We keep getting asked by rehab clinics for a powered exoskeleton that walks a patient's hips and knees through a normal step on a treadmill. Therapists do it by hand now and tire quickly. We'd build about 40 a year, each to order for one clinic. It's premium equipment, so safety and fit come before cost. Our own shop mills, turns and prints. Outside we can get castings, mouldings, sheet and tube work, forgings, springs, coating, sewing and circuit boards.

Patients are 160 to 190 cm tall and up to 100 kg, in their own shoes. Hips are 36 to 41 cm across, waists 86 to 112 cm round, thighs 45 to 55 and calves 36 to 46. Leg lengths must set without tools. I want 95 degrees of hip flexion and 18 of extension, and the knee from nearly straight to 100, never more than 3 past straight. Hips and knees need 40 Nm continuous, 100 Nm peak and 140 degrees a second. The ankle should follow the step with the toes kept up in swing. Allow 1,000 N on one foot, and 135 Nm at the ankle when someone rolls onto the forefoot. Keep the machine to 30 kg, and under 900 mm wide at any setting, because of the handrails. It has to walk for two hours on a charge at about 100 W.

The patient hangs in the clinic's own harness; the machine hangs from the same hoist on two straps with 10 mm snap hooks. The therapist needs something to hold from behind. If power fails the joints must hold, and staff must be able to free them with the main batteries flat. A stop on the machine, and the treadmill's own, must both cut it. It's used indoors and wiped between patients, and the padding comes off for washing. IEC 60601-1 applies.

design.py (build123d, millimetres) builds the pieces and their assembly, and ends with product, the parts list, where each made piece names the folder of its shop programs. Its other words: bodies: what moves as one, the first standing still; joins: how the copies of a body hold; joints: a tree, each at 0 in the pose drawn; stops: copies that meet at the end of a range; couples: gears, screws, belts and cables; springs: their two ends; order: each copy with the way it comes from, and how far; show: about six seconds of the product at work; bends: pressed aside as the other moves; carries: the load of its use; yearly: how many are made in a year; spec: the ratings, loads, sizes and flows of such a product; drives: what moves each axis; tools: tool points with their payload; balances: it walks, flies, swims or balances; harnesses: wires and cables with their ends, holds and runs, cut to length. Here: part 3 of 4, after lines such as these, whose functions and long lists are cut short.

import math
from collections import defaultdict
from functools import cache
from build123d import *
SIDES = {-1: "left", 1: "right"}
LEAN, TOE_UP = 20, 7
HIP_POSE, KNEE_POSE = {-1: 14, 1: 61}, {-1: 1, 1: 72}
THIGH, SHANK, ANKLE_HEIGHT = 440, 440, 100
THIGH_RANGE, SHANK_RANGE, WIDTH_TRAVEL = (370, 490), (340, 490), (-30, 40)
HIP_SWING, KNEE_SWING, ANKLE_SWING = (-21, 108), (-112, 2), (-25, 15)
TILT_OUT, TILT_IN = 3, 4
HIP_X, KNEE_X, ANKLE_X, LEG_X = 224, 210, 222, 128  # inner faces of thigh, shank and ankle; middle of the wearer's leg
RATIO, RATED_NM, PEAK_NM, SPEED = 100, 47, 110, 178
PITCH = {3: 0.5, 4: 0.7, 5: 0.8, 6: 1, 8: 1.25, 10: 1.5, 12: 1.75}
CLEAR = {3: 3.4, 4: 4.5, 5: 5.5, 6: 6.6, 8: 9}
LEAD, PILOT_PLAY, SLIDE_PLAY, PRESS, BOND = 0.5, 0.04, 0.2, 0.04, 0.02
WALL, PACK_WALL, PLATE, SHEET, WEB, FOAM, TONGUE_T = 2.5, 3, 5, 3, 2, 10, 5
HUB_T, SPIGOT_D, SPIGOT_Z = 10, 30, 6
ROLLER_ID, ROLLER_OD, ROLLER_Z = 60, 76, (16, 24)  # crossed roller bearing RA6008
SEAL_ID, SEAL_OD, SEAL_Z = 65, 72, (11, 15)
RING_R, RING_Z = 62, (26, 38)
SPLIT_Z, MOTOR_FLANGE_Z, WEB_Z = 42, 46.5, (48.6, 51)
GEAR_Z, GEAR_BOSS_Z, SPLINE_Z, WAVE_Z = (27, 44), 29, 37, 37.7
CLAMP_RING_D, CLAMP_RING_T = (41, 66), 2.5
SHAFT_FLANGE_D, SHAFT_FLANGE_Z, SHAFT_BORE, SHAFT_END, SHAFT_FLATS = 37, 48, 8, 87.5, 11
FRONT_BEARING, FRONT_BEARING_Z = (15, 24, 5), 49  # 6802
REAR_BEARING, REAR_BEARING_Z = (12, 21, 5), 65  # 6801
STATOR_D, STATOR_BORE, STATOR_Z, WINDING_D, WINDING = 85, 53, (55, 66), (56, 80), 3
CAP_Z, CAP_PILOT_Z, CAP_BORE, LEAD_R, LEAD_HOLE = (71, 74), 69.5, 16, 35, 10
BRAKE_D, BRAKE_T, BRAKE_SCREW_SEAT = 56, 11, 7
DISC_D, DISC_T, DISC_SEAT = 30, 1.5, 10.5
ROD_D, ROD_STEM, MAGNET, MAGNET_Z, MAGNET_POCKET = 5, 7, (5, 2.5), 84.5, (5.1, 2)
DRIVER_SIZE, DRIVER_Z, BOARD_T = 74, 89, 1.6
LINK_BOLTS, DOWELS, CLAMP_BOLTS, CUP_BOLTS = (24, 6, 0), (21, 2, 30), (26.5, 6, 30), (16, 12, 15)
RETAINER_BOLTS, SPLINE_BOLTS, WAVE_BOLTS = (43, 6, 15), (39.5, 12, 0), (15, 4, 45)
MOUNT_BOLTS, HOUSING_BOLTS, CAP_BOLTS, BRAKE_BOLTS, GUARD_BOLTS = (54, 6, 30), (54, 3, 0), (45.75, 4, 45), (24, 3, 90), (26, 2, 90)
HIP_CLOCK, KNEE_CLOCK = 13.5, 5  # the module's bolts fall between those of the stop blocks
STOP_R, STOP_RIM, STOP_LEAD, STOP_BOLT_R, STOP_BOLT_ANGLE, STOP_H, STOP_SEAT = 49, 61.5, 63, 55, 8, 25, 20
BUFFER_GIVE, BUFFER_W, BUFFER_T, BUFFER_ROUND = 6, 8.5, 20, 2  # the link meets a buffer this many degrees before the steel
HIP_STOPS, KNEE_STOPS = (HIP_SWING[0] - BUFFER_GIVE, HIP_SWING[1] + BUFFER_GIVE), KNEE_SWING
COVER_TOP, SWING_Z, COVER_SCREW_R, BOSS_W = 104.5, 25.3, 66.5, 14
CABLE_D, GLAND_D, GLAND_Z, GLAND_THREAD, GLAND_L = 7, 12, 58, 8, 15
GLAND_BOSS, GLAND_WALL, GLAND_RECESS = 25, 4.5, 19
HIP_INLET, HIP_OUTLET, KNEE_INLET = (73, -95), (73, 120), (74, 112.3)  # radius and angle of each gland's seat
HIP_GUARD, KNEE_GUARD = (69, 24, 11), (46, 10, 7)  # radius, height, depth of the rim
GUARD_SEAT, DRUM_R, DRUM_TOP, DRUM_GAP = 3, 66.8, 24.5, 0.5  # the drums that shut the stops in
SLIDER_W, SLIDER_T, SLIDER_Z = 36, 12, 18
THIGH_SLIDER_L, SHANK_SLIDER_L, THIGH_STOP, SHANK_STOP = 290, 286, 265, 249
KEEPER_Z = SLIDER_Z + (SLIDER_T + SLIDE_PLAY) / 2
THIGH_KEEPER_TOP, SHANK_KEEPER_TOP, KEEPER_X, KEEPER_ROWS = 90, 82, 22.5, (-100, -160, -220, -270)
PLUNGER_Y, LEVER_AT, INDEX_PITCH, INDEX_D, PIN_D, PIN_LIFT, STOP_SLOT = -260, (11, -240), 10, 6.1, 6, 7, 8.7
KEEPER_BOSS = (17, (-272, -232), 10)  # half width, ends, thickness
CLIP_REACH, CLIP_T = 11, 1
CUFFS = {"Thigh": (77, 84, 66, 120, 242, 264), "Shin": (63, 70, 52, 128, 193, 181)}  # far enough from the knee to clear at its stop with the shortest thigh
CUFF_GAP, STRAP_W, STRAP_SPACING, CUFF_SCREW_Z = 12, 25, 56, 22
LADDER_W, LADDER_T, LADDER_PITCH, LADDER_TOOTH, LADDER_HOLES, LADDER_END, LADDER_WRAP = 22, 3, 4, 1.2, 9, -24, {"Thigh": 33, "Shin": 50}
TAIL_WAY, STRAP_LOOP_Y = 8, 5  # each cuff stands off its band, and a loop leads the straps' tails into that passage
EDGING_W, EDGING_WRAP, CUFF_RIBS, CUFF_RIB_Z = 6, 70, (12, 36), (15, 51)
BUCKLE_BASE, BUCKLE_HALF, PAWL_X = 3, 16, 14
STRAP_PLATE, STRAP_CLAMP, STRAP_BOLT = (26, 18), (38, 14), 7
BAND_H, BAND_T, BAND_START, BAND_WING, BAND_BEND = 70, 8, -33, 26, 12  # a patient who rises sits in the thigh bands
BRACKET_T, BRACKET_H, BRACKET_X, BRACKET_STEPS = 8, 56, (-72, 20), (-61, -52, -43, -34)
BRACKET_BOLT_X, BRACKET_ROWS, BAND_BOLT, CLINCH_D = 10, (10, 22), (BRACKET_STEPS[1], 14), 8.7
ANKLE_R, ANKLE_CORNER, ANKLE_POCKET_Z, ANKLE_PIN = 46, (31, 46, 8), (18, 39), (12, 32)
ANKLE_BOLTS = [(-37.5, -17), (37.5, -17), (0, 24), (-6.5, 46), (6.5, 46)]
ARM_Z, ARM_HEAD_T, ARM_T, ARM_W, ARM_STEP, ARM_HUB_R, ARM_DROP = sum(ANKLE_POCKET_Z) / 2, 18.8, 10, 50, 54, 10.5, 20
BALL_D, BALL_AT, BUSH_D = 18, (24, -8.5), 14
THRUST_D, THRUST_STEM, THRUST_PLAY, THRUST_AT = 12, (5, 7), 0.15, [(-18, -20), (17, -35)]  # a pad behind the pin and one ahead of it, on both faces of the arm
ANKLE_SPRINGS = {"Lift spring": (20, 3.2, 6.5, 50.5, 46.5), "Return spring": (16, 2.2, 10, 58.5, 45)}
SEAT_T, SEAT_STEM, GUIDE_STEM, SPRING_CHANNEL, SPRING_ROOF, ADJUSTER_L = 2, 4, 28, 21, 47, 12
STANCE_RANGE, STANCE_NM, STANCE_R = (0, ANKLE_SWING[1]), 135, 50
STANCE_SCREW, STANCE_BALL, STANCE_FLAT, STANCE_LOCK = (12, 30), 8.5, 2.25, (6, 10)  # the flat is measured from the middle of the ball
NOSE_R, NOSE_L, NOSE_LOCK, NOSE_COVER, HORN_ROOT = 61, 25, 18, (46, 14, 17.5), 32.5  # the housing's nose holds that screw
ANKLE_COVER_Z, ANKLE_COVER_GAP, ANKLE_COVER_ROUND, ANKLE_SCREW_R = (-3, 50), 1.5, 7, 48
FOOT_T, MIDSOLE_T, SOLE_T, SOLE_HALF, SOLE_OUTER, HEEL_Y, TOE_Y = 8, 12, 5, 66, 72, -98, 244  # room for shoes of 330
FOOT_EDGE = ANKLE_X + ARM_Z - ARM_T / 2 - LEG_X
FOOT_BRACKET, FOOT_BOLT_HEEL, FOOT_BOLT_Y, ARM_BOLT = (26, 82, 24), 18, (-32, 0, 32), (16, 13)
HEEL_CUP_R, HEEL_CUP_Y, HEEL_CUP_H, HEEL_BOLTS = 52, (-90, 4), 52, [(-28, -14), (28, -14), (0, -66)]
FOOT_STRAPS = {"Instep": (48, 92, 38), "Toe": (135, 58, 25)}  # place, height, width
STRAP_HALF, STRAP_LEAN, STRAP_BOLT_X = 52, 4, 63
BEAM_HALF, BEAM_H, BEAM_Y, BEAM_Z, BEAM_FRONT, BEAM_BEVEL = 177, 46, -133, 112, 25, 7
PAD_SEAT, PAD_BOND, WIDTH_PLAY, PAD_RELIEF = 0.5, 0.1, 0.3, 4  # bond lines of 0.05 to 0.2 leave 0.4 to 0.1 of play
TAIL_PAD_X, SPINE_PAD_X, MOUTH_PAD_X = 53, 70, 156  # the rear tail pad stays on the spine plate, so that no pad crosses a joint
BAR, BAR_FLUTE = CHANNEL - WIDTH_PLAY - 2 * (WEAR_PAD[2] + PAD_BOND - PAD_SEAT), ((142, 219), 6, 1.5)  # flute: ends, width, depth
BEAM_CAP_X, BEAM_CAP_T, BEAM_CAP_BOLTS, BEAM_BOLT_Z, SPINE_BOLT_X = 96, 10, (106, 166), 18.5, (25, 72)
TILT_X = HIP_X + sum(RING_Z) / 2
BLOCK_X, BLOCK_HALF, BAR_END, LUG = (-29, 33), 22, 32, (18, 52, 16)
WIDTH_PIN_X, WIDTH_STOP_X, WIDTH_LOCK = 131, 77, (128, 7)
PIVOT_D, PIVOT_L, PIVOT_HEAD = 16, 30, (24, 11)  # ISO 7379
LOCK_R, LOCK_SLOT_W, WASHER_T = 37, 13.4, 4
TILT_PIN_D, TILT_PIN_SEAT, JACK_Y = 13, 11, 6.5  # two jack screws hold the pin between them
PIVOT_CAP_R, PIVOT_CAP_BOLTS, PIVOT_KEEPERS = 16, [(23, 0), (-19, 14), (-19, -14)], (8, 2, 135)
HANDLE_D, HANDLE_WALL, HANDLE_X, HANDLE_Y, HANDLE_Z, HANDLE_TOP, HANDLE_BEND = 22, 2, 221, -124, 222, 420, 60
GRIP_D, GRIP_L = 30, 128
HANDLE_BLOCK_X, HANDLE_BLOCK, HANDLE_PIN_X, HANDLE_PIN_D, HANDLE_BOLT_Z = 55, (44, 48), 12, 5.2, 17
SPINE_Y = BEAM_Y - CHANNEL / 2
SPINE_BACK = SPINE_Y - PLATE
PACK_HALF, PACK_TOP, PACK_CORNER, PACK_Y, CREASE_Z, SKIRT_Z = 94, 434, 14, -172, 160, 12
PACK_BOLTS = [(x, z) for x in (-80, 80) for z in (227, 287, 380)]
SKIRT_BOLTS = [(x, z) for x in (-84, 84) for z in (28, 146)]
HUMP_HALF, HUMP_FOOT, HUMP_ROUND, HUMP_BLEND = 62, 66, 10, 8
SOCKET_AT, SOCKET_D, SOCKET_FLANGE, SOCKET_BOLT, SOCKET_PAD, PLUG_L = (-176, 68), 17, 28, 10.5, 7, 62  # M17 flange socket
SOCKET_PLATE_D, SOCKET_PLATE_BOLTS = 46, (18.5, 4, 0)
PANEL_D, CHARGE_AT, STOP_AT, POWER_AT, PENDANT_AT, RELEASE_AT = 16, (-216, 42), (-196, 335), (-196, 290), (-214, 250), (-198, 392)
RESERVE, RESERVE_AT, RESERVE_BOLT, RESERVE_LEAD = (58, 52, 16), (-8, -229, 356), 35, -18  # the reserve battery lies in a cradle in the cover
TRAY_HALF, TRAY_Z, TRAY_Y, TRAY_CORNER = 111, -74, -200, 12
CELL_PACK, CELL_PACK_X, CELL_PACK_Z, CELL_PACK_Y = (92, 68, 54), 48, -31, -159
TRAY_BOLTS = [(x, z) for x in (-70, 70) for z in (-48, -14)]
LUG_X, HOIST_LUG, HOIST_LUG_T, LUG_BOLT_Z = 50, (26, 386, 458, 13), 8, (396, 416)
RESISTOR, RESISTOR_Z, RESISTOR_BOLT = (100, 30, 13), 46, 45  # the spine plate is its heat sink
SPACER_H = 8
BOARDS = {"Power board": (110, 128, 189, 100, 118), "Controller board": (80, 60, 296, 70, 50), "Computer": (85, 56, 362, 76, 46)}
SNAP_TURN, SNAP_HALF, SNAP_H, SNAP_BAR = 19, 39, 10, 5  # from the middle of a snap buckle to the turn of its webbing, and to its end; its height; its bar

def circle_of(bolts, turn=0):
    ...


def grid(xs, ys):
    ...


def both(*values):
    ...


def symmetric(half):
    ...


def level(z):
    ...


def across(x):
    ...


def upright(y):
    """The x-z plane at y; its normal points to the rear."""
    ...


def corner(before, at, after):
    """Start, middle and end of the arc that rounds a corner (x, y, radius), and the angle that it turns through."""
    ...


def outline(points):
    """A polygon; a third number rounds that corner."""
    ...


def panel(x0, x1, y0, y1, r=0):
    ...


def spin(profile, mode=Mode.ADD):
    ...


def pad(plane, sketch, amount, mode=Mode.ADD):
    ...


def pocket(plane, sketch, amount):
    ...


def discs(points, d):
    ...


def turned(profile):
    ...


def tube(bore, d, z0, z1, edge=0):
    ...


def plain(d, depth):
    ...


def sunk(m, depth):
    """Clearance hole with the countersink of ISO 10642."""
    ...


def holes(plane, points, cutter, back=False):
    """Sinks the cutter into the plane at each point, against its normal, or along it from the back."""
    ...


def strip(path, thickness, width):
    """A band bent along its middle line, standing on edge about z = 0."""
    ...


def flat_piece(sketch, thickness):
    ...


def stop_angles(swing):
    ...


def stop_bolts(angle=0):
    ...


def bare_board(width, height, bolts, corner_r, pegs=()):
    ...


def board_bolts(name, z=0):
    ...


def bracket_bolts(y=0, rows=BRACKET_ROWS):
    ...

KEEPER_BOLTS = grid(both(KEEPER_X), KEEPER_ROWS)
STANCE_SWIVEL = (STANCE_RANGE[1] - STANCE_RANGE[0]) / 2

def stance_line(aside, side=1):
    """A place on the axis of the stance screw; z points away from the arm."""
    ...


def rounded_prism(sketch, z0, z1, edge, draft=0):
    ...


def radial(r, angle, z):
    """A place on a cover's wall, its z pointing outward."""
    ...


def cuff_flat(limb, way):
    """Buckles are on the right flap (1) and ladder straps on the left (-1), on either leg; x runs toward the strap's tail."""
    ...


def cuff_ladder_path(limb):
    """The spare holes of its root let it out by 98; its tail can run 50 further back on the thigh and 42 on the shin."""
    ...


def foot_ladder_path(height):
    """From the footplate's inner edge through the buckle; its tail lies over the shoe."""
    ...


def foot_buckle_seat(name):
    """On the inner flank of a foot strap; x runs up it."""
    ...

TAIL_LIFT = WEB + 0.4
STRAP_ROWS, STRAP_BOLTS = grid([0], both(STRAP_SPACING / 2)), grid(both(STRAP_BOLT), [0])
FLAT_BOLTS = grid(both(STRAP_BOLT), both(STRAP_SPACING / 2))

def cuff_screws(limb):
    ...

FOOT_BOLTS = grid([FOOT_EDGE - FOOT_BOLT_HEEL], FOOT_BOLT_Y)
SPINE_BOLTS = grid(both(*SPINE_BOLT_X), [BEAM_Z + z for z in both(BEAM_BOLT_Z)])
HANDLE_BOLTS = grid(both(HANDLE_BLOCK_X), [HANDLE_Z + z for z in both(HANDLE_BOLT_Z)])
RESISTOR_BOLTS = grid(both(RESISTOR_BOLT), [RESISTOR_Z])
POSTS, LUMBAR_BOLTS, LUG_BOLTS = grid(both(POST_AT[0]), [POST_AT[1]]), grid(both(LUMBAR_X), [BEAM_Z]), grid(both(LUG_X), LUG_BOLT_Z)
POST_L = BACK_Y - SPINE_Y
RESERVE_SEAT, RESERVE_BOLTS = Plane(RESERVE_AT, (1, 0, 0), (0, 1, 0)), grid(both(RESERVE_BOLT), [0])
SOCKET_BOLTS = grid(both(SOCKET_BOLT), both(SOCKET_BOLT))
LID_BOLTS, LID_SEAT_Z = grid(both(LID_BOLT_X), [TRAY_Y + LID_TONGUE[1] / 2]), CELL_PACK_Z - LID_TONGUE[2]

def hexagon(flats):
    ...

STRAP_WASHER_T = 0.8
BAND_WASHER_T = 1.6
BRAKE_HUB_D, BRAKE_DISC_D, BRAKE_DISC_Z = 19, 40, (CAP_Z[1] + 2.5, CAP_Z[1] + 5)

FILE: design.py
@cache
def make_brake_rotor():
    with BuildPart() as part:
        add(tube(0, BRAKE_HUB_D, CAP_Z[1], CAP_Z[1] + BRAKE_T - 1, 0))
        add(tube(0, BRAKE_DISC_D, *BRAKE_DISC_Z))
        add(tube(CAP_BORE - 1, BRAKE_HUB_D, CAP_Z[1], CAP_Z[1] + 1), mode=Mode.SUBTRACT)
        with BuildSketch(level(CAP_Z[1])):
            Circle(REAR_BEARING[0] / 2 + 0.025)
            Rectangle(SHAFT_FLATS + 0.05, BRAKE_HUB_D, mode=Mode.INTERSECT)
        extrude(amount=BRAKE_T, mode=Mode.SUBTRACT)
    return part.part


@cache
def make_code_disc():
    return tube(DISC_SEAT + BOND, DISC_D, SHAFT_END - DISC_T, SHAFT_END)


@cache
def make_magnet():
    return tube(0, MAGNET[0], 0, MAGNET[1])


@cache
def make_plunger_body(sizes):
    thread, height = sizes[:2]
    with BuildPart() as part:
        pad(level(0), hexagon(14), height)
        add(plain(10, thread))
        add(tube(0, PIN_D + 0.1, -thread, height), mode=Mode.SUBTRACT)
        add(tube(0, PIN_D + 1.6, -8, PIN_LIFT - 6), mode=Mode.SUBTRACT)
    return part.part


@cache
def make_plunger_pin(sizes):
    thread, height, knob, rise, lobes = sizes
    tip = 1 - thread - PIN_LIFT
    with BuildPart() as part:
        spin([(0, tip), (PIN_D, tip, LEAD), (PIN_D, -8), (PIN_D + 1.4, -8), (PIN_D + 1.4, -6), (PIN_D, -6), (PIN_D, height), (14, height), (14, height + 0.15 * rise),
              (knob, height + 0.4 * rise), (knob, height + rise, 0.2 * rise), (0, height + rise)])
        if lobes:
            pocket(level(height), discs(circle_of((knob / 2 + 3, lobes, 0)), 13), rise)
    return part.part


@cache
def make_clamp_lever():
    with BuildPart() as part:
        spin([(0, 0), (6, 0, LEAD), (6, 12), (13, 12), (13, 24, 1.5), (0, 24)])
        pad(across(-4), outline([(0, 15), (58, 18, 2), (58, 24, 2), (0, 23)]), 8)
    return part.part


@cache
def make_pivot_screw():
    head, height = PIVOT_HEAD
    with BuildPart() as part:
        spin([(0, -PIVOT_L - 18), (12, -PIVOT_L - 18, 0.6), (12, -PIVOT_L), (PIVOT_D - 0.06, -PIVOT_L), (PIVOT_D - 0.06, 0), (head, 0), (head, height, 1), (0, height)])
        pocket(level(height), hexagon(8), -6)
    return part.part


@cache
def make_ankle_bush():
    bore = ANKLE_PIN[0] + 0.06
    return turned([(bore, -6), (BUSH_D + PRESS, -6, 0.3), (BUSH_D + PRESS, 0), (20, 0), (20, 1), (bore, 1)])


@cache
def make_ball():
    with BuildPart() as part:
        Sphere(BALL_D / 2)
    return part.part


STANCE_THREAD = (-1, STANCE_SCREW[1] - 1)

@cache
def make_stance_screw():
    """A thrust screw whose flattened ball swivels to lie on the arm; origin in the middle of the ball."""
    m, (tip, end) = STANCE_SCREW[0], STANCE_THREAD
    with BuildPart() as part:
        Sphere(STANCE_BALL / 2)
        split(bisect_by=Plane.XY.rotated((STANCE_SWIVEL, 0, 0)).offset(-STANCE_FLAT))
        spin([(0, tip), (m, tip, 1.2), (m, end, 1), (0, end)])
        pocket(level(end), hexagon(m / 2), -m / 2)
    return part.part


@cache
def make_grip():
    bore = HANDLE_D - 0.6
    return turned([(bore, 3 - GRIP_L), (GRIP_D + 2, 3 - GRIP_L, 1), (GRIP_D + 2, 9 - GRIP_L), (GRIP_D, 11 - GRIP_L), (GRIP_D, -6), (GRIP_D + 2, -4), (GRIP_D + 2, 3, 2), (0, 3), (0, 0), (bore, 0)])


@cache
def make_ratchet_buckle():
    roof, half = BUCKLE_BASE + LADDER_T, LADDER_W / 2 + 0.3
    with BuildPart() as part:
        pad(upright(15), outline([(-BUCKLE_HALF, 0), (BUCKLE_HALF, 0), (BUCKLE_HALF + 1, roof + 1), (25, 11, 1.5), (6, 16, 12), (-BUCKLE_HALF, 13, 3)]), 30)
        pocket(level(BUCKLE_BASE), panel(-30, 30, -half, half), LADDER_T + 0.2)
        pocket(level(roof), panel(-12, 12, -7, 7, 2), 12)
        pad(upright(8), outline([(PAWL_X - 0.1, roof + 1), (PAWL_X - 0.1, roof - 1), (PAWL_X - 1.9, roof - 0.2), (PAWL_X - 1.9, roof + 1)]), 16)  # the pawl, in a tooth
        holes(level(BUCKLE_BASE), STRAP_BOLTS, sunk(4, BUCKLE_BASE))
    return part.part


def ladder_strap(path, buckle, root, count):
    """Teeth on its outer face, one of them under the pawl; screw holes from the root back toward its start."""
    with BuildLine() as middle:
        here = path[0][:2]
        for bend in zip(path, path[1:], path[2:]):
            start, halfway, end, _ = corner(*bend)
            Line(here, start)
            ThreePointArc(start, halfway, end)
            here = end
        Line(here, path[-1][:2])
    line = middle.wire()
    pawl, first = (line.param_at_point(line.closest_points(p)[0]) * line.length for p in ((buckle * Pos(PAWL_X, 0, BUCKLE_BASE + LADDER_T / 2)).position, Vector(root)))

    def place(along):
        return Plane(line @ (along / line.length), line % (along / line.length), (0, 0, 1)).location

    notch = flat_piece(outline([(0, LADDER_T), (0, LADDER_T / 2 - LADDER_TOOTH), (1 - LADDER_PITCH, LADDER_T / 2), (1 - LADDER_PITCH, LADDER_T)]), LADDER_W)
    teeth = range(math.ceil((first + 12 - pawl) / LADDER_PITCH), math.floor((line.length - pawl) / LADDER_PITCH))
    with BuildPart() as part:
        add(strip(path, LADDER_T, LADDER_W))
        with Locations(*(place(pawl + k * LADDER_PITCH) * Pos(0, 0, -LADDER_W / 2) for k in teeth)):
            add(notch, mode=Mode.SUBTRACT)
        with Locations(*(place(first - 2 * STRAP_BOLT * k) * Rot(90, 0, 0) for k in range(count))):
            Cylinder(CLEAR[4] / 2, 2 * LADDER_T, mode=Mode.SUBTRACT)
    return part.part


@cache
def make_cuff_ladder(limb):
    return ladder_strap(cuff_ladder_path(limb), cuff_flat(limb, 1) * Pos(0, 0, WEB), (cuff_flat(limb, -1) * Pos(STRAP_BOLT, 0, WEB)).position, LADDER_HOLES)


@cache
def make_foot_ladder(name):
    return ladder_strap(foot_ladder_path(FOOT_STRAPS[name][1]), foot_buckle_seat(name).location, (-SOLE_HALF, -FOOT_T / 2), 1)


SNAP_MOUTH, SNAP_BARB = 9, -5


def snap_half(way):
    """The socket (-1) or the plug (1) of a snap buckle; each ends in a bar and a locking edge for its webbing."""
    half = STRAP_W / 2 + 0.5
    add(rounded_prism(panel(*sorted((SNAP_MOUTH + 0.1 * way, way * SNAP_HALF)), -17, 17, 3), 0, SNAP_H, 1.5))
    window = [(SNAP_TURN - 2, 0), (SNAP_HALF, 0), (SNAP_HALF, WEB + TAIL_LIFT), (SNAP_HALF - 5, WEB + TAIL_LIFT), (SNAP_HALF - 5, SNAP_H), (SNAP_TURN - 2, SNAP_H)]
    pocket(upright(half), outline([(way * x, z) for x, z in window]), 2 * half)
    pad(upright(half), panel(way * (SNAP_TURN + 1), way * (SNAP_TURN + 1 + SNAP_BAR), WEB, WEB + SNAP_BAR, 2), 2 * half)


@cache
def make_snap_buckle():
    with BuildPart() as part:
        snap_half(-1)
        pocket(level(2), panel(-14, SNAP_MOUTH, -14, 14), SNAP_H - 4)
        pocket(level(0), discs(grid([SNAP_BARB], both(20)), 16), SNAP_H)
    return part.part


@cache
def make_snap_plug():
    prong = [(SNAP_MOUTH + 1, 11), (SNAP_MOUTH + 1, 13.7), (SNAP_BARB + 4, 13.7), (SNAP_BARB + 4, 16), (SNAP_BARB, 16), (SNAP_BARB - 7, 11)]
    with BuildPart() as part:
        snap_half(1)
        pad(level(2.1), panel(-10, SNAP_MOUTH + 1, -2, 2), SNAP_H - 4.2)
        for way in (-1, 1):
            pad(level(2.1), outline([(x, way * y) for x, y in prong]), SNAP_H - 4.2)
    return part.part


@cache
def make_cable_gland():
    with BuildPart() as part:
        spin([(0, -GLAND_THREAD), (GLAND_D, -GLAND_THREAD, LEAD), (GLAND_D, 5), (15, 5), (15, GLAND_L, 2.5), (0, GLAND_L)])
        pad(level(0), hexagon(15), 3)
        holes(level(GLAND_L), [(0, 0)], plain(CABLE_D, GLAND_L + GLAND_THREAD))
    return part.part


def thin_nut(d, flats):
    with BuildPart() as part:
        pad(level(0), hexagon(flats), 3)
        holes(level(3), [(0, 0)], plain(d, 3))
    return part.part


@cache
def make_gland_nut():
    return thin_nut(GLAND_D, 15)


@cache
def make_cable_clip():
    # its eye opens to take the cable
    eye = [(CLIP_REACH, CABLE_D / 2 + CLIP_T)]
    with BuildPart() as part:
        pad(level(0), panel(-5, CLIP_REACH, -5, 5), 2 * CLIP_T)
        pad(upright(5), discs(eye, CABLE_D + 2 * CLIP_T - 0.1), 10)
        pocket(upright(5), discs(eye, CABLE_D), 10)
        holes(level(2 * CLIP_T), [(0, 0)], plain(CLEAR[4], 2 * CLIP_T))
    return part.part


SOCKET_INSIDE, PLUG_START = 14, 8


@cache
def make_leg_socket():
    with BuildPart() as part:
        pad(level(0), panel(*both(SOCKET_FLANGE / 2, SOCKET_FLANGE / 2), 3), 3)
        add(tube(0, SOCKET_D, -SOCKET_INSIDE, PLUG_START + 10))
        holes(level(3), SOCKET_BOLTS, plain(3.2, 3))
    return part.part


@cache
def make_leg_plug():
    return turned([(SOCKET_D, 0), (20, 0), (20, 16, 1), (17, 16), (17, 38), (18, 38), (18, 46, 1), (12, 46), (9, PLUG_L), (0, PLUG_L), (0, 10), (SOCKET_D, 10)])


PANEL_DEPTH = 20


def panel_part(head):
    return turned([(0, -PANEL_DEPTH), (PANEL_D - 2, -PANEL_DEPTH), (PANEL_D - 2, -11), (PANEL_D, -11), (PANEL_D, 0), *head])


@cache
def make_stop_button():
    return panel_part([(21, 0), (21, 4), (14, 4), (14, 7), (29, 8), (29, 14, 2.5), (0, 14)])


@cache
def make_power_button():
    return panel_part([(19, 0), (19, 2, 0.8), (12, 2), (12, 3), (0, 3)])


@cache
def make_release_switch():
    """Its knob is turned, and lies inside a collar, so that no knock frees the joints."""
    with BuildPart() as part:
        add(panel_part([(30, 0), (30, 12, LEAD), (27, 12), (27, 2), (17, 2), (17, 4), (0, 4)]))
        pad(level(4), panel(*both(2, 8), 1.5), 7)
    return part.part


@cache
def make_reserve_battery():
    width, height, depth = RESERVE
    with BuildPart() as part:
        pad(upright(height / 2), panel(*both(width / 2), 0, depth, 7), height)
    return part.part


@cache
def make_charge_socket():
    return panel_part([(19, 0), (19, 2), (15, 2), (15, 7), (12.5, 7), (12.5, -4), (0, -4)])


@cache
def make_bridging_plug():
    return turned([(0, -3), (12.4, -3, LEAD), (12.4, 7), (15, 7), (15, 3), (19, 3, LEAD), (19, 11, 1), (14, 11), (14, 22, 2), (0, 22)])


@cache
def make_panel_nut():
    return thin_nut(PANEL_D, 19)


@cache
def make_braking_resistor():
    length, width, height = RESISTOR
    with BuildPart() as part:
        pad(level(0), panel(*both(length / 2, width / 2), 2), 2)
        pad(across(10 - length / 2), outline(symmetric([(width / 2, 0), (width / 2, height, 3)])), length - 20)
        holes(level(2), grid(both(RESISTOR_BOLT), [0]), plain(CLEAR[4], 2))
    return part.part


@cache
def make_battery_pack():
    width, depth, height = CELL_PACK
    return flat_piece(panel(*both(width / 2, height / 2), 6), depth)


COMPUTER_SOCKET = (-18, -20, BOARD_T + 7)


@cache
def make_computer():
    x, y, z = COMPUTER_SOCKET
    with BuildPart() as part:
        add(bare_board(*BOARDS["Computer"][:2], board_bolts("Computer"), 3))
        pad(level(BOARD_T), panel(-14, 16, -8, 22), 8)  # heat sink
        for fin in range(-11, 14, 4):
            pocket(level(BOARD_T + 3), panel(fin - 1, fin + 1, -8, 22), 5)
        pad(level(BOARD_T), panel(x - 6.2, x + 6.2, y - 2.9, y + 2.9), z - BOARD_T)  # JST XH socket
        pad(level(BOARD_T), panel(-40, -24, -6, 12), 2.5)  # radio
    return part.part


# ---- Frames

def link_frames(side, pelvis):
    """Thigh, knee, shank, ankle and foot: each on its joint's axis, in the wearer's middle plane."""
    thigh = pelvis * Rot(HIP_POSE[side], 0, 0)
    knee = thigh * Pos(0, 0, -THIGH)
    shank = knee * Rot(-KNEE_POSE[side], 0, 0)
    ankle = shank * Pos(0, 0, -SHANK)
    return thigh, knee, shank, ankle, ankle * Rot(TOE_UP, 0, 0)


HIP_Z = ANKLE_HEIGHT + FOOT_T + MIDSOLE_T + SOLE_T - link_frames(-1, Rot(-LEAN, 0, 0))[-1].position.Z  # the left sole is on the floor
PELVIS = Pos(0, 0, HIP_Z) * Rot(-LEAN, 0, 0)
FLIP, UP, DOWN = Rot(180, 0, 0), (0, 0, 1), (0, 0, -1)


def outward(frame, side, x):
    """z points away from the wearer, y up the link."""
    return frame * Plane((side * x, 0, 0), (0, side, 0), (side, 0, 0)).location


def edgewise(frame, x):
    """x points forward, y up the link."""
    return frame * across(x).location


def rearward(y):
    return PELVIS * upright(y).location


def point(frame, *p):
    return [round(v, 3) for v in (frame * Pos(*p)).position]


def heading(frame, *way):
    return [round(v, 6) for v in (frame * Pos(*way)).position - frame.position]


# ---- Putting it together: each call places copies, gives them their body, and enters a step of the order.
# Screws in metal are set with medium threadlocker; cap screws are class 12.9, other headed screws 10.9.

places, bodies = defaultdict(list), defaultdict(list)
order, joins, joints, stops, bends, couples, springs, drives, tools = [], [], [], [], [], [], [], [], []
wired = {}  # copies and frames that the harnesses start from


def put(steps, piece, body, spots, way=UP, travel=40, join=None, with_last=False):
    """Copies come in along way, as the first of them sees it. Gives the name of the first."""
    spots = spots if isinstance(spots, list) else [spots]
    names = [f"{piece}-{len(places[piece]) + k + 1}" for k in range(len(spots))]
    places[piece] += spots
    bodies[body] += names
    if with_last:
        steps[-1]["put"] += names
    else:
        steps.append({"put": list(names), **({"from": heading(spots[0], *way), "travel": travel} if steps else {})})
    if join:
        joins.extend([name, *join] for name in names)
    return names[0]


def thread_in(steps, piece, body, spots, join=None):
    """A strap that is fed through its buckle."""
    name = put(steps, piece, body, spots, join=join)
    steps[-1] = {"put": steps[-1]["put"], "in_place": "threaded"}
    return name


def put_group(steps, name, group, frame, way=UP, travel=60):
    steps += [{"group": name, "steps": group}, {"put": ["@" + name], "from": heading(frame, *way), "travel": travel}]


def seats(frame, points, z, back=False):
    return [frame * Pos(x, y, z) * Rot(180 * back, 0, 0) for x, y in points]


def screws(steps, size, body, frame, points, z, back=False, recess=0):
    kind, m, length = size
    return put(steps, f"{kind} screw M{m}x{length}", body, seats(frame, points, z, back), travel=length + recess + 2)


def joint(name, kind, on, moves, frame, axis, limits=None, between=None, **more):
    joints.append({"name": name, "type": kind, "on": on, "moves": moves, "at": point(frame, 0, 0, 0), "axis": heading(frame, *axis), **({"range": list(limits)} if limits else {}), **more})
    stops.extend({"joint": name, "at": at, "between": list(pair)} for at, pair in zip(limits or (), between or ()))


def index_plunger(kind, name, body, frame):
    case = put(order, f"{kind} plunger body", body, frame)
    pin = put(order, f"{kind} plunger pin", name, frame, with_last=True)
    joint(name, "slide", body, name, frame, UP, (0, PIN_LIFT), [(pin, case)] * 2, holds_by=[case, pin])
    return pin


def fitting_slide(name, on, moves, frame, axis, limits, pin, slider, stop, slackened=None):
    joint(name, "slide", on, moves, frame, axis, limits, [stop] * 2, after={f"{name} pin": PIN_LIFT, **(slackened or {})}, holds_by=[pin, slider])


def drive_module(name, fixed, moving, case, out):
    """Gear half, motor half, brake, encoders and driver. case and out: the frames of the housing and of the output."""
    rotor, gear, motor, spindle = f"{name} rotor", [], [], []
    put(gear, "Gear housing", fixed, case)
    put(gear, "Roller bearing outer", fixed, case, DOWN)
    put(gear, "Roller bearing inner", moving, out, with_last=True)
    retainer = put(gear, "Bearing retainer", fixed, case, DOWN)
    screws(gear, ("Sunk", 3, 10), fixed, case, circle_of(RETAINER_BOLTS), SEAL_Z[0], back=True)
    put(gear, "Lip seal", fixed, case, DOWN, join=(retainer, "press"))  # rim and lip are drawn as fitted
    flange = put(gear, "Output flange", moving, out, DOWN)
    put(gear, "Flange dowel", moving, seats(out, circle_of(DOWELS), HUB_T - 6.5), DOWN, join=(flange, "press"))
    put(gear, "Clamp ring", moving, out * Pos(0, 0, ROLLER_Z[1]))
    screws(gear, ("Sunk", 3, 8), moving, out, circle_of(CLAMP_BOLTS), ROLLER_Z[1] + CLAMP_RING_T)
    cup = put(gear, "Flexspline", moving, out)
    screws(gear, ("Cap", 4, 10), moving, out, circle_of(CUP_BOLTS), GEAR_BOSS_Z)
    put(gear, "Circular spline", fixed, case)
    screws(gear, ("Cap", 3, 14), fixed, case, circle_of(SPLINE_BOLTS), GEAR_Z[1])
    rod = put(gear, "Sensor rod", moving, out, join=(flange, "press"))
    put(gear, "Output magnet", moving, out * Pos(0, 0, MAGNET_Z), join=(rod, "glue"))

    front, rear = case * Pos(0, 0, FRONT_BEARING_Z), case * Pos(0, 0, REAR_BEARING_Z)
    housing = put(motor, "Motor housing", fixed, case)
    shaft = put(spindle, "Motor shaft", rotor, case)
    put(spindle, "Front bearing inner", rotor, front, travel=45, join=(shaft, "press"))  # k5 seats are drawn at the nominal size
    put(spindle, "Front bearing outer", fixed, front, with_last=True, join=(housing, "glue"))  # retaining compound
    put_group(motor, f"{name} spindle", spindle, case, DOWN)
    hub = put(motor, "Rotor hub", rotor, case, join=(shaft, "press"))
    magnets = put(motor, "Rotor", rotor, case, join=(hub, "glue"))
    stator = put(motor, "Stator", fixed, case, join=(housing, "glue"))
    put(motor, "Rear bearing inner", rotor, rear, join=(shaft, "press"))
    put(motor, "Rear bearing outer", fixed, rear, with_last=True)
    put(motor, "Wave spring", fixed, case)
    put(motor, "End cap", fixed, case)
    put(motor, "Long spacer", fixed, seats(case, circle_of(CAP_BOLTS), CAP_Z[1]))
    wave = put(motor, "Wave generator", rotor, case, DOWN)
    screws(motor, ("Cap", 3, 10), rotor, case, circle_of(WAVE_BOLTS), WAVE_Z, back=True)
    put_group(gear, f"{name} motor", motor, case)
    screws(gear, ("Cap", 3, 8), fixed, case, circle_of(HOUSING_BOLTS), MOTOR_FLANGE_Z)

    coil = put(gear, "Brake body", fixed, case)
    put(gear, "Brake rotor", rotor, case, with_last=True)  # it slides on the shaft's flats
    screws(gear, ("Cap", 3, 12), fixed, case, circle_of(BRAKE_BOLTS), CAP_Z[1] + BRAKE_SCREW_SEAT)
    put(gear, "Code disc", rotor, case, join=(shaft, "glue"))  # low-strength retaining compound: it pulls off its shoulder for service
    board = put(gear, "Driver board", fixed, case * Pos(0, 0, DRIVER_Z))
    screws(gear, ("Button", 3, 6), fixed, case, circle_of(CAP_BOLTS), DRIVER_Z + BOARD_T)
    put_group(order, f"{name} drive", gear, case)
    screws(order, ("Cap", 5, 20), fixed, case, circle_of(MOUNT_BOLTS), MOTOR_FLANGE_Z)

    couples.append({"follows": rotor, "drive": name, "ratio": -RATIO, "between": [wave, cup], "unit": True})
    drives.append({"joint": name, "by": [stator, magnets], "rated": RATED_NM, "peak": PEAK_NM, "speed": SPEED, "brake": True})
    wired[name] = {"case": case, "board": board, "stator": stator, "brake": coil, "housing": housing, "body": fixed}


def driven_joint(name, side, fixed, moving, upper, lower, x, clock, swing, steel, pose, sense):
    """A drive on its fixed link, two stop blocks with their buffers, and the sleeve of the next link. steel: where that meets the blocks; sense: the way of flexion about x."""
    seat, out = outward(upper, side, x), outward(lower, side, x)
    drive_module(name, fixed, moving, seat * Rot(0, 0, side * clock), out)
    blocks, buffers = [], []
    for angle, hand in zip(stop_angles(steel), (side, -side)):
        at = seat * Rot(0, 0, side * angle)
        face = at * Pos(0, 0, RING_Z[0] - STOP_H)
        blocks.append(put(order, "Stop block", fixed, face, DOWN))
        screws(order, ("Cap", 5, 30), fixed, at, stop_bolts(), RING_Z[0] - STOP_SEAT, back=True, recess=15)
        toward_link = face if hand > 0 else face * Pos(0, 0, BUFFER_T) * Rot(0, 180, 0)
        buffers.append(put(order, "Stop buffer", fixed, toward_link, (0, 0, -hand), join=(blocks[-1], "glue")))  # polyurethane adhesive round the root only: the rest slides as it gives
    sleeve = put(order, "Leg sleeve", moving, out, DOWN)
    bends.extend([buffer, sleeve] for buffer in buffers)
    screws(order, ("Cap", 6, 20), moving, out, circle_of(LINK_BOLTS), 0, back=True)
    axis = upper * Pos(side * (x + sum(ROLLER_Z) / 2), 0, 0)
    joint(name, "hinge", fixed, moving, axis, (sense, 0, 0), [sense * a - pose for a in swing][::sense], [(sleeve, end) for end in (blocks if steel == swing else buffers)][::sense])
    joint(f"{name} rotor", "hinge", fixed, f"{name} rotor", upper * Pos(side * (x + STATOR_Z[0]), 0, 0), (sense, 0, 0))
    return seat, out


def telescope(name, part, side, on, moves, out, end, x, length, lengths, stop):
    """A slider in its sleeve, under a keeper with the index plunger."""
    slider = put(order, f"{part} slider", moves, edgewise(end, side * (x + SLIDER_Z)), (0, 0, side))
    stop_screw = screws(order, ("Cap", 5, 10), moves, out, [(0, stop - length)], SLIDER_Z + SLIDER_T / 2)
    plate = put(order, f"{part} keeper", on, out * Pos(0, 0, KEEPER_Z))
    face, bolts = KEEPER_Z + PLATE, list(KEEPER_BOLTS)
    if part == "Thigh":
        clip_bolt = (side * KEEPER_X, KEEPER_ROWS[2])
        bolts.remove(clip_bolt)
        clip = out * Pos(*clip_bolt, face) * Rot(0, 0, 90 - 90 * side)
        wired[f"{SIDES[side]} clip"] = (put(order, "Cable clip", on, clip), clip)
        screws(order, ("Button", 4, 12), on, out, [clip_bolt], face + 2 * CLIP_T)
    screws(order, ("Button", 4, 12), on, out, bolts, face)
    put(order, "Clamp lever", on, out * Pos(*LEVER_AT, SLIDER_Z + SLIDER_T / 2))  # takes up the play; it is slackened to set the length
    pin = index_plunger("Leg", f"{name} pin", on, out * Pos(0, PLUNGER_Y, KEEPER_Z + KEEPER_BOSS[2]))
    fitting_slide(name, on, moves, out * Pos(0, PLUNGER_Y, SLIDER_Z), (0, -1, 0), [v - length for v in lengths], pin, slider, (stop_screw, plate))


def strap_clamp(steps, body, frame):
    put(steps, "Strap clamp", body, frame, travel=10)
    screws(steps, ("Button", 4, 12), body, frame, STRAP_BOLTS, SHEET)


def ankle_and_foot(side, ankle, foot):
    word = SIDES[side]
    link, body, seat = f"{word} ankle link", f"{word} foot", outward(ankle, side, ANKLE_X)
    housing = put(order, f"Ankle housing {word}", link, seat)
    put(order, "Ankle pin", link, seat * Pos(0, 0, SLIDER_T), travel=45, join=(housing, "press"))  # m6 in H7, shut in by slider and cover
    hinge = []
    arm = put(hinge, "Ankle arm", body, edgewise(foot, side * (ANKLE_X + ARM_Z)))
    for back in (False, True):
        face = ARM_Z + ARM_HEAD_T * (0.5 - back)
        put(hinge, "Ankle bush", body, seats(seat, [(0, 0)], face, back), join=(arm, "press"))
        put(hinge, "Thrust pad", body, seats(outward(foot, side, ANKLE_X), [(side * x, y) for x, y in THRUST_AT], face, back), join=(arm, "press"))
    put_group(order, f"{word} ankle arm", hinge, seat)
    adjusters = []
    for x, cap, (spring, (d, wire, _, _, fitted)) in zip(both(side * BALL_AT[0]), ("Spring seat", "Spring guide"), ANKLE_SPRINGS.items()):
        perch = math.sqrt((BALL_D / 2) ** 2 - (d / 2 - wire) ** 2)
        line = seat * Pos(x, BALL_AT[1] + perch, ARM_Z) * Rot(-90, 0, 0)
        stack = []
        coil = put(stack, spring, link, line)
        put(stack, cap, link, line * Pos(0, 0, fitted + SEAT_T) * FLIP, DOWN, 45)
        put(stack, "Ball", body, line * Pos(0, 0, -perch), DOWN)
        put_group(order, f"{word} {spring.lower()}", stack, seat)
        adjusters.append(line * Pos(0, 0, fitted + SEAT_T + ADJUSTER_L))
        springs.append({"copy": coil, "from": [body, point(line, 0, 0, 0)], "to": [link, point(line, 0, 0, fitted)]})
    put(order, "Ankle cheek", link, seat * Pos(0, 0, ANKLE_POCKET_Z[1]))
    screws(order, ("Button", 5, 40), link, seat, ANKLE_BOLTS, ANKLE_POCKET_Z[1] + PLATE)
    cover(link, f"Ankle cover {word}", seat, ANKLE_SCREW_R, ARM_Z, 8)
    put(order, f"Set screw M8x{ADJUSTER_L}", link, adjusters, travel=16)
    joint(f"{word} ankle", "hinge", link, body, ankle * Pos(side * (ANKLE_X + ARM_Z), 0, 0), (1, 0, 0), [a - TOE_UP for a in ANKLE_SWING], [(arm, housing)] * 2)
    name, swivel, pitch = f"{word} stance screw", math.radians(STANCE_SWIVEL), PITCH[STANCE_SCREW[0]]
    line = seat * stance_line(STANCE_R * math.tan(swivel) + STANCE_FLAT / math.cos(swivel), side).location
    limit = put(order, "Stance screw", name, line, travel=35)
    lock = put(order, "Stance lock screw", link, seat * stance_line(NOSE_LOCK, side).location * Rot(0, -90 * side, 0) * Pos(0, 0, STANCE_SCREW[0] / 2 + STANCE_LOCK[1]), travel=14)
    turn = round(360 * 2 * STANCE_R * math.tan(swivel) / pitch)  # the lock screw is slackened to set it
    joint(name, "screw", link, name, line, UP, (-turn, 0), pitch=pitch, after={f"{word} ankle": STANCE_RANGE[0] - TOE_UP - 3}, holds_by=[lock, limit])

    top, shoe = foot * Pos(side * LEG_X, 0, -ANKLE_HEIGHT), []
    lying = lambda z, t: top * Pos(0, 0, z - t / 2) * Rot(0, 90 - 90 * side, 0) * Pos(0, 0, -t / 2)
    plate = put(shoe, "Footplate", body, lying(0, FOOT_T))
    put(shoe, "Foot bracket", body, top * Pos(side * (FOOT_EDGE - FOOT_BRACKET[0] / 2), 0, 0) * Rot(0, 0, 90 - 90 * side))
    screws(shoe, ("Button", 6, 20), body, top, [(side * x, y) for x, y in FOOT_BOLTS], -FOOT_T, back=True)
    put(shoe, "Heel cup", body, top)
    screws(shoe, ("Sunk", 4, 8), body, top, HEEL_BOLTS, 4)
    for name, (y, *_) in FOOT_STRAPS.items():
        arch = top * upright(y).location * Rot(0, 90 - 90 * side, 0)
        put(shoe, f"{name} strap", body, arch, (0, 1, 0))
        strap_clamp(shoe, body, top * Pos(side * STRAP_BOLT_X, y, WEB) * Rot(0, 0, 90))
        flank = arch * foot_buckle_seat(name).location
        put(shoe, "Foot buckle", body, flank)
        put(shoe, "Strap plate", body, flank * Pos(0, 0, -WEB - SHEET), DOWN, 10)
        screws(shoe, ("Sunk", 4, 8), body, flank, STRAP_BOLTS, BUCKLE_BASE, recess=12)
        thread_in(shoe, f"{name} ladder strap", body, arch)
        edge = top * Pos(-side * SOLE_HALF, y, -FOOT_T / 2) * Rot(0, -90 * side, 0)
        put(shoe, "Strap washer", body, edge * Pos(0, 0, LADDER_T))
        screws(shoe, ("Button", 4, 12), body, edge, [(0, 0)], LADDER_T + STRAP_WASHER_T)
    wedge = put(shoe, "Midsole", body, lying(-FOOT_T, MIDSOLE_T), (0, 0, -side), join=(plate, "glue"))
    put(shoe, "Sole", body, lying(-FOOT_T - MIDSOLE_T, SOLE_T), (0, 0, -side), join=(wedge, "glue"))
    put_group(order, f"{word} shoe", shoe, top, (-side, 0, 0), 30)
    screws(order, ("Button", 8, 25), body, outward(foot, side, ANKLE_X), grid(both(ARM_BOLT[0]), [ARM_BOLT[1] - ANKLE_HEIGHT]), ARM_Z + ARM_T / 2)
    tools.append({"on": plate, "at": point(top, 0, 0, 0), "payload_kg": 6})  # shank and foot of a patient of 100 kg


def cover(body, piece, seat, screw_r, screw_z, length, glands=None):
    if glands:
        shell = []
        put(shell, piece, body, seat)
        for name, frame in glands.items():
            wired[name] = (put(shell, "Cable gland", body, frame, travel=15), frame)
            put(shell, "Gland nut", body, frame * Pos(0, 0, -GLAND_WALL) * FLIP, travel=10)
        put_group(order, piece.lower(), shell, seat, travel=120)
    else:
        put(order, piece, body, seat, travel=120)
    for way in (-1, 1):
        screws(order, ("Button", 4, length), body, seat * Pos(0, 0, screw_z) * Rot(0, 90 * way, 0), [(0, 0)], screw_r)


def edging(steps, piece, body, middle, heights, cloth):
    """Tape along the edges of both flaps."""
    for way in (-1, 1):
        put(steps, piece, body, [middle * Pos(0, 0, z) * Rot(0, 90 - 90 * way, 0) for z in heights], (1, 0, 0), 20, join=(cloth, "sew"))


def leg_cuff(limb, side, body, link, x):
    half_x, half_y, r, height, middle, band_middle = CUFFS[limb]
    out, centre, soft, sewn = outward(link, side, x), link * Pos(side * (x - BRACKET_T - BAND_T - TAIL_WAY - half_x), 0, -middle), [], []
    put(order, "Cuff bracket", body, edgewise(link, side * (x - BRACKET_T / 2)) * Pos(0, -band_middle, -BRACKET_T / 2), (0, 0, -side))
    screws(order, ("Button", 5, 16), body, out, bracket_bolts(-band_middle), -BRACKET_T, back=True)
    hoop = put(soft, f"{limb} band", body, centre * Pos(0, 0, middle - band_middle) * Rot(0, 90 - 90 * side, 0))
    bolts = [(side * BAND_BOLT[0], z - band_middle) for z in both(BAND_BOLT[1])]
    put(soft, "Clinch nut", body, seats(out, bolts, -BRACKET_T - BAND_T, back=True), travel=10, join=(hoop, "press"))
    shell = put(sewn, f"{limb} cuff", body, centre)
    edging(sewn, f"{limb} edging", body, centre, both((height - EDGING_W) / 2), shell)
    for way in (-1, 1):
        put(sewn, "Strap loop", body, centre * Plane((way * half_x, STRAP_LOOP_Y, 0), UP, (0, way, 0)).location, (0, 1, 0), 10, join=(shell, "sew"))
        if limb == "Thigh":
            ribs = [centre * Pos(way * (half_x - r), r - half_y, sum(CUFF_RIB_Z) / 2) * Rot(0, 0, 180 + way * angle) for angle in CUFF_RIBS]
            put(sewn, "Thigh rib", body, ribs, (0, 1, 0), 10, join=(shell, "sew"))
    put_group(soft, f"{SIDES[side]} {limb.lower()} cloth", sewn, centre, (0, 1, 0), 80)
    inside = centre * upright(WEB - half_y).location
    put(soft, "Cuff clamp", body, seats(inside, [(0, middle - band_middle)], 0, back=True))  # the liner gives way over clamp and plates
    screws(soft, ("Sunk", 4, 10), body, inside, cuff_screws(limb), -SHEET, back=True)
    root, catch = (centre * cuff_flat(limb, way) for way in (-1, 1))
    for flat in (root, catch):
        put(soft, f"{limb} strap", body, [at * Rot(90, 0, 0) for at in seats(flat, STRAP_ROWS, 0)], (0, 1, 0), join=(shell, "sew"))
        put(soft, "Strap plate", body, seats(flat, STRAP_ROWS, -WEB - SHEET), DOWN, 10)
    put(soft, "Cuff buckle", body, seats(catch, STRAP_ROWS, WEB))
    screws(soft, ("Sunk", 4, 10), body, catch, FLAT_BOLTS, WEB + BUCKLE_BASE, recess=12)
    thread_in(soft, f"{limb} ladder strap", body, [centre * Pos(0, 0, z) for _, z in STRAP_ROWS])
    put(soft, "Strap washer", body, seats(root, FLAT_BOLTS, WEB + LADDER_T))
    screws(soft, ("Button", 4, 12), body, root, FLAT_BOLTS, WEB + LADDER_T + STRAP_WASHER_T)
    liner = put(soft, f"{limb} liner", body, centre, travel=140, join=(shell, "glue"))  # hook-and-loop tape
    put(soft, f"{limb} tongue", body, centre, travel=140, join=(liner, "glue"))  # by its left end only
    put_group(order, f"{SIDES[side]} {limb.lower()} cuff", soft, centre, (-side, 0, 0), 20)
    put(order, "Band washer", body, seats(out, bolts, 0))
    screws(order, ("Button", 6, 22), body, out, bolts, BAND_WASHER_T)


def wear_pads(frame, x, radius):
    """Above, behind, below and in front of a bar."""
    return [frame * Pos(x, 0, 0) * Rot(90 * k, 0, 0) * Pos(0, 0, radius) for k in range(4)]

def pelvic_frame():
    middle = PELVIS * Pos(0, BEAM_Y, BEAM_Z)
    beam, back, spine = put(order, "Pelvic beam", "pelvis", middle), rearward(SPINE_Y), []
    for side, word in SIDES.items():
        body, runner, lid = f"{word} slide", [], []
        above, behind, below, ahead = wear_pads(middle, side * MOUTH_PAD_X, (BAR + WIDTH_PLAY) / 2)
        for spot in (ahead, above, below):
            put(order, "Wear pad", "pelvis", spot, DOWN, 10, join=(beam, "glue"))  # the pads are bonded into their seats by their steel backs
        slide = put(runner, f"Width slide {word}", body, middle * Pos(side * TILT_X, 0, 0))
        above, _, below, ahead = wear_pads(middle, side * TAIL_PAD_X, BAR / 2 - PAD_SEAT + PAD_BOND)
        for spot in (ahead, above, below):
            put(runner, "Wear pad", body, spot, travel=10, join=(slide, "glue"))
        put_group(order, f"{word} width slide", runner, back)
        stop = screws(order, ("Cap", 5, 10), body, rearward(BEAM_Y + BAR / 2), [(side * WIDTH_STOP_X, BEAM_Z)], 0, back=True)
        cap = put(lid, "Beam cap", "pelvis", back * Pos(side * BEAM_CAP_X, BEAM_Z) * Rot(0, 0, 90 - 90 * side))
        put(lid, "Wear pad", "pelvis", behind, DOWN, 10, join=(cap, "glue"))
        put_group(order, f"{word} beam cap", lid, back)
        screws(order, ("Button", 5, 20), "pelvis", back, grid([side * x for x in BEAM_CAP_BOLTS], [BEAM_Z + z for z in both(BEAM_BOLT_Z)]), BEAM_CAP_T)
        pin = index_plunger("Beam", f"{word} width pin", "pelvis", middle * Rot(0, 90 - 90 * side, 0) * Pos(WIDTH_PIN_X, 0, BEAM_H / 2))
        slackened = {}
        for z, which in zip(both(WIDTH_LOCK[1]), ("lower", "upper")):  # two screws press the bar on its front pads, so that the hip's torque finds no play
            name, frame = f"{word} {which} lock screw", rearward(BEAM_Y - BAR / 2) * Pos(side * WIDTH_LOCK[0], BEAM_Z + z, BEAM_CAP_T)
            put(order, f"Set screw M8x{BEAM_CAP_T}", name, frame, travel=14)
            slackened[name] = 180
            joint(name, "screw", "pelvis", name, frame, UP, (0, slackened[name]), pitch=PITCH[8])
        fitting_slide(f"{word} width", "pelvis", body, middle * Pos(side * WIDTH_PIN_X, 0, 0), (side, 0, 0), WIDTH_TRAVEL, pin, slide, (stop, beam), slackened)
    plate = put(spine, "Spine plate", "pelvis", back)
    put(spine, "Wear pad", "pelvis", [wear_pads(middle, x, (BAR + WIDTH_PLAY) / 2)[1] for x in both(SPINE_PAD_X)], DOWN, 10, join=(plate, "glue"))
    put_group(order, "spine plate", spine, back)
    screws(order, ("Button", 5, 16), "pelvis", back, SPINE_BOLTS, PLATE)
    put(order, "Handle block", "pelvis", [PELVIS * Pos(x, HANDLE_Y, HANDLE_Z) for x in both(HANDLE_BLOCK_X)], (0, 1, 0))
    screws(order, ("Button", 6, 16), "pelvis", back, HANDLE_BOLTS, PLATE)
    put(order, "Back post", "pelvis", seats(back, POSTS, -POST_L), DOWN)
    screws(order, ("Button", 5, 16), "pelvis", back, POSTS, PLATE)
    put(order, "Hoist lug", "pelvis", seats(back, grid(both(LUG_X), [HOIST_LUG[1]]), -HOIST_LUG_T), DOWN)
    screws(order, ("Button", 6, 12), "pelvis", back, LUG_BOLTS, PLATE)


def panel_mount(steps, piece, x, at):
    frame = outward(PELVIS, 1, x) * Pos(*at)
    wired[piece] = (put(steps, piece, "pelvis", frame), frame)
    put(steps, "Panel nut", "pelvis", frame * Pos(0, 0, -PACK_WALL) * FLIP, travel=22)


def backpack():
    back, rear = rearward(SPINE_BACK), (0, -1, 0)
    for name, (_, _, z, _, _) in BOARDS.items():
        put(order, "Short spacer", "pelvis", seats(back, board_bolts(name, z), 0))
        frame = back * Pos(0, z, SPACER_H)
        wired[name] = (put(order, name, "pelvis", frame), frame)
        screws(order, ("Button", 3, 6), "pelvis", back, board_bolts(name, z), SPACER_H + BOARD_T)
    frame = back * Pos(0, RESISTOR_Z)
    wired["Braking resistor"] = (put(order, "Braking resistor", "pelvis", frame), frame)
    screws(order, ("Button", 4, 6), "pelvis", back, RESISTOR_BOLTS, 2)
    foot = []
    skirt = put(foot, "Pack skirt", "pelvis", PELVIS)
    put(foot, "Insert M4", "pelvis", seats(back, SKIRT_BOLTS, 0, back=True), join=(skirt, "press"))  # all inserts are knurled and set hot
    for side, word in SIDES.items():
        frame = outward(PELVIS, side, PACK_HALF) * Pos(side * SOCKET_AT[0], SOCKET_AT[1])
        put(foot, "Insert M3", "pelvis", seats(frame, circle_of(SOCKET_PLATE_BOLTS), 0), join=(skirt, "press"))
        put(foot, "Socket plate", "pelvis", frame)
        screws(foot, ("Button", 3, 8), "pelvis", frame, circle_of(SOCKET_PLATE_BOLTS), SHEET)
        frame *= Pos(0, 0, SHEET)
        wired[f"{word} socket"] = (put(foot, "Leg socket", "pelvis", frame), frame)
        screws(foot, ("Button", 3, 6), "pelvis", frame, SOCKET_BOLTS, 3)
    panel_mount(foot, "Charge socket", PACK_HALF, CHARGE_AT)
    put_group(order, "skirt", foot, back)
    screws(order, ("Button", 4, 10), "pelvis", back, SKIRT_BOLTS, -PLATE, back=True)

    put(order, "Battery tray", "pelvis", PELVIS, DOWN, 100)
    screws(order, ("Button", 4, 8), "pelvis", back, TRAY_BOLTS, PACK_WALL)
    put(order, "Battery pack", "pelvis", seats(rearward(CELL_PACK_Y), grid(both(CELL_PACK_X), [CELL_PACK_Z]), 0), travel=100)
    flap = []
    lid = put(flap, "Battery lid", "pelvis", PELVIS)
    put(flap, "Insert M4", "pelvis", seats(PELVIS, LID_BOLTS, LID_SEAT_Z, back=True), join=(lid, "press"))
    put_group(order, "battery lid", flap, back)
    screws(order, ("Button", 4, 10), "pelvis", PELVIS, LID_BOLTS, LID_SEAT_Z - PLATE, back=True, recess=LID_SEAT_Z - TRAY_Z)

    put(order, "Pack case", "pelvis", PELVIS, rear)
    hood = []
    shell, cradle = put(hood, "Pack cover", "pelvis", PELVIS), PELVIS * RESERVE_SEAT.location
    put(hood, "Insert M4", "pelvis", seats(cradle, RESERVE_BOLTS, RESERVE[2]), join=(shell, "press"))
    panel_mount(hood, "Release switch", HUMP_HALF, RELEASE_AT)
    panel_mount(hood, "Stop button", HUMP_HALF, STOP_AT)
    panel_mount(hood, "Power button", HUMP_HALF, POWER_AT)
    panel_mount(hood, "Pendant socket", HUMP_HALF, PENDANT_AT)
    put(hood, "Bridging plug", "pelvis", wired["Pendant socket"][1])
    wired["Reserve battery"] = (put(hood, "Reserve battery", "pelvis", cradle, travel=70), cradle)
    put(hood, "Reserve clamp", "pelvis", cradle * Pos(0, 0, RESERVE[2]), travel=50)
    screws(hood, ("Button", 4, 8), "pelvis", cradle, RESERVE_BOLTS, RESERVE[2] + SHEET)
    put_group(order, "pack cover", hood, back, travel=80)
    screws(order, ("Button", 4, 25), "pelvis", rearward(PACK_Y), PACK_BOLTS, 0)


def leg(side):
    word = SIDES[side]
    slide, carrier, upper, middle, lower = (f"{word} {part}" for part in ("slide", "carrier", "thigh", "knee link", "shank"))
    thigh, knee, shank, ankle, foot = link_frames(side, PELVIS)

    put(order, "Hip carrier", carrier, edgewise(PELVIS, side * TILT_X), (1, 0, 0))
    face = rearward(BEAM_Y + BLOCK_HALF) * Pos(side * TILT_X, BEAM_Z)
    put(order, "Pivot screw", carrier, face * Pos(0, 0, PIVOT_L), travel=70)
    pin = put(order, "Tilt pin", carrier, face * Pos(0, -LOCK_R))
    put(order, "Washer", carrier, face * Pos(0, -LOCK_R, LUG[2]))
    screws(order, ("Hex", 8, 40), carrier, face, [(0, -LOCK_R)], LUG[2] + WASHER_T)  # it too is slackened to set the tilt
    backed_off = {}
    for way, which in ((-side, "inner"), (side, "outer")):
        name, frame = f"{word} {which} jack screw", face * Pos(0, -LOCK_R, JACK_Y) * Rot(0, 90 * way, 0) * Pos(0, 0, (TILT_PIN_D - PILOT_PLAY) / 2 + 12)
        jack = put(order, "Set screw M8x12", name, frame, travel=14)
        backed_off[name] = 900
        joint(name, "screw", slide, name, frame, UP, (0, backed_off[name]), pitch=PITCH[8])  # as far as the tilt needs; it can be taken right out
    cap = face * Pos(0, 0, 2 * BLOCK_HALF) * Rot(0, 0, 90 - 90 * side)
    put(order, "Pivot cap", slide, cap)
    screws(order, ("Button", 4, 10), slide, face, [(side * x, y) for x, y in PIVOT_CAP_BOLTS], 2 * BLOCK_HALF + SHEET)
    put(order, "Strap washer", slide, seats(cap, circle_of(PIVOT_KEEPERS), SHEET))
    screws(order, ("Button", 4, 6), slide, cap, circle_of(PIVOT_KEEPERS), SHEET + STRAP_WASHER_T)  # their tips keep the pivot screw from backing out
    block = f"Width slide {word}-1"
    joint(f"{word} side tilt", "hinge", slide, carrier, face, (0, 0, side), (-TILT_IN, TILT_OUT), [(pin, block)] * 2, after=backed_off, holds_by=[jack, pin])

    hip_seat, hip_out = driven_joint(f"{word} hip", side, carrier, upper, PELVIS, thigh, HIP_X, HIP_CLOCK, HIP_SWING, HIP_STOPS, HIP_POSE[side], 1)
    telescope(f"{word} thigh length", "Thigh", side, upper, middle, hip_out, knee, HIP_X, THIGH, THIGH_RANGE, THIGH_STOP)
    knee_seat, knee_out = driven_joint(f"{word} knee", side, middle, lower, knee, shank, KNEE_X, KNEE_CLOCK, KNEE_SWING, KNEE_STOPS, KNEE_POSE[side], -1)
    telescope(f"{word} shank length", "Shank", side, lower, f"{word} ankle link", knee_out, ankle, KNEE_X, SHANK, SHANK_RANGE, SHANK_STOP)
    ankle_and_foot(side, ankle, foot)

    frame = wired[f"{word} socket"][1] * Pos(0, 0, PLUG_START)
    wired[f"{word} plug"] = (put(order, "Leg plug", "pelvis", frame, travel=20), frame)
    for part, body, seat, inlets in (("Hip", carrier, hip_seat, {"hip inlet": HIP_INLET, "hip outlet": HIP_OUTLET}), ("Knee", middle, knee_seat, {"knee inlet": KNEE_INLET})):
        glands = {f"{word} {name}": seat * radial(r, side * angle, GLAND_Z).location for name, (r, angle) in inlets.items()}
        cover(body, f"{part} cover {word}", seat, COVER_SCREW_R, sum(RING_Z) / 2, 12, glands)
        wired[f"{word} {part.lower()}"]["seat"] = seat
    for part, body, out, height in (("Hip", upper, hip_out, HIP_GUARD[1]), ("Knee", lower, knee_out, KNEE_GUARD[1])):
        dish = put(order, f"{part} guard", body, out, DOWN)
        screws(order, ("Button", 4, 10), body, out, circle_of(GUARD_BOLTS), -GUARD_SEAT, back=True, recess=height)
        put(order, f"{part} pad", body, out * Pos(0, 0, -height - FOAM), DOWN, 20, join=(dish, "glue"))  # hook-and-loop tape, peeled off to reach the screws
    leg_cuff("Thigh", side, upper, thigh, HIP_X)
    leg_cuff("Shin", side, lower, shank, KNEE_X)


def snap_closure(steps, frame, straps):
    """A snap buckle, and the webbing through its socket and its plug: piece, place, and the copy that it is sewn to."""
    put(steps, "Snap buckle", "pelvis", frame)
    put(steps, "Snap plug", "pelvis", frame, with_last=True)
    for piece, spot, cloth in straps:
        thread_in(steps, piece, "pelvis", spot, (cloth, "sew"))


def either_end(frame):
    """Where a strap lies at the socket and at the plug of the buckle in this frame."""
    return [frame * Rot(0, 0, turn) * Rot(90, 0, 0) for turn in (180, 0)]
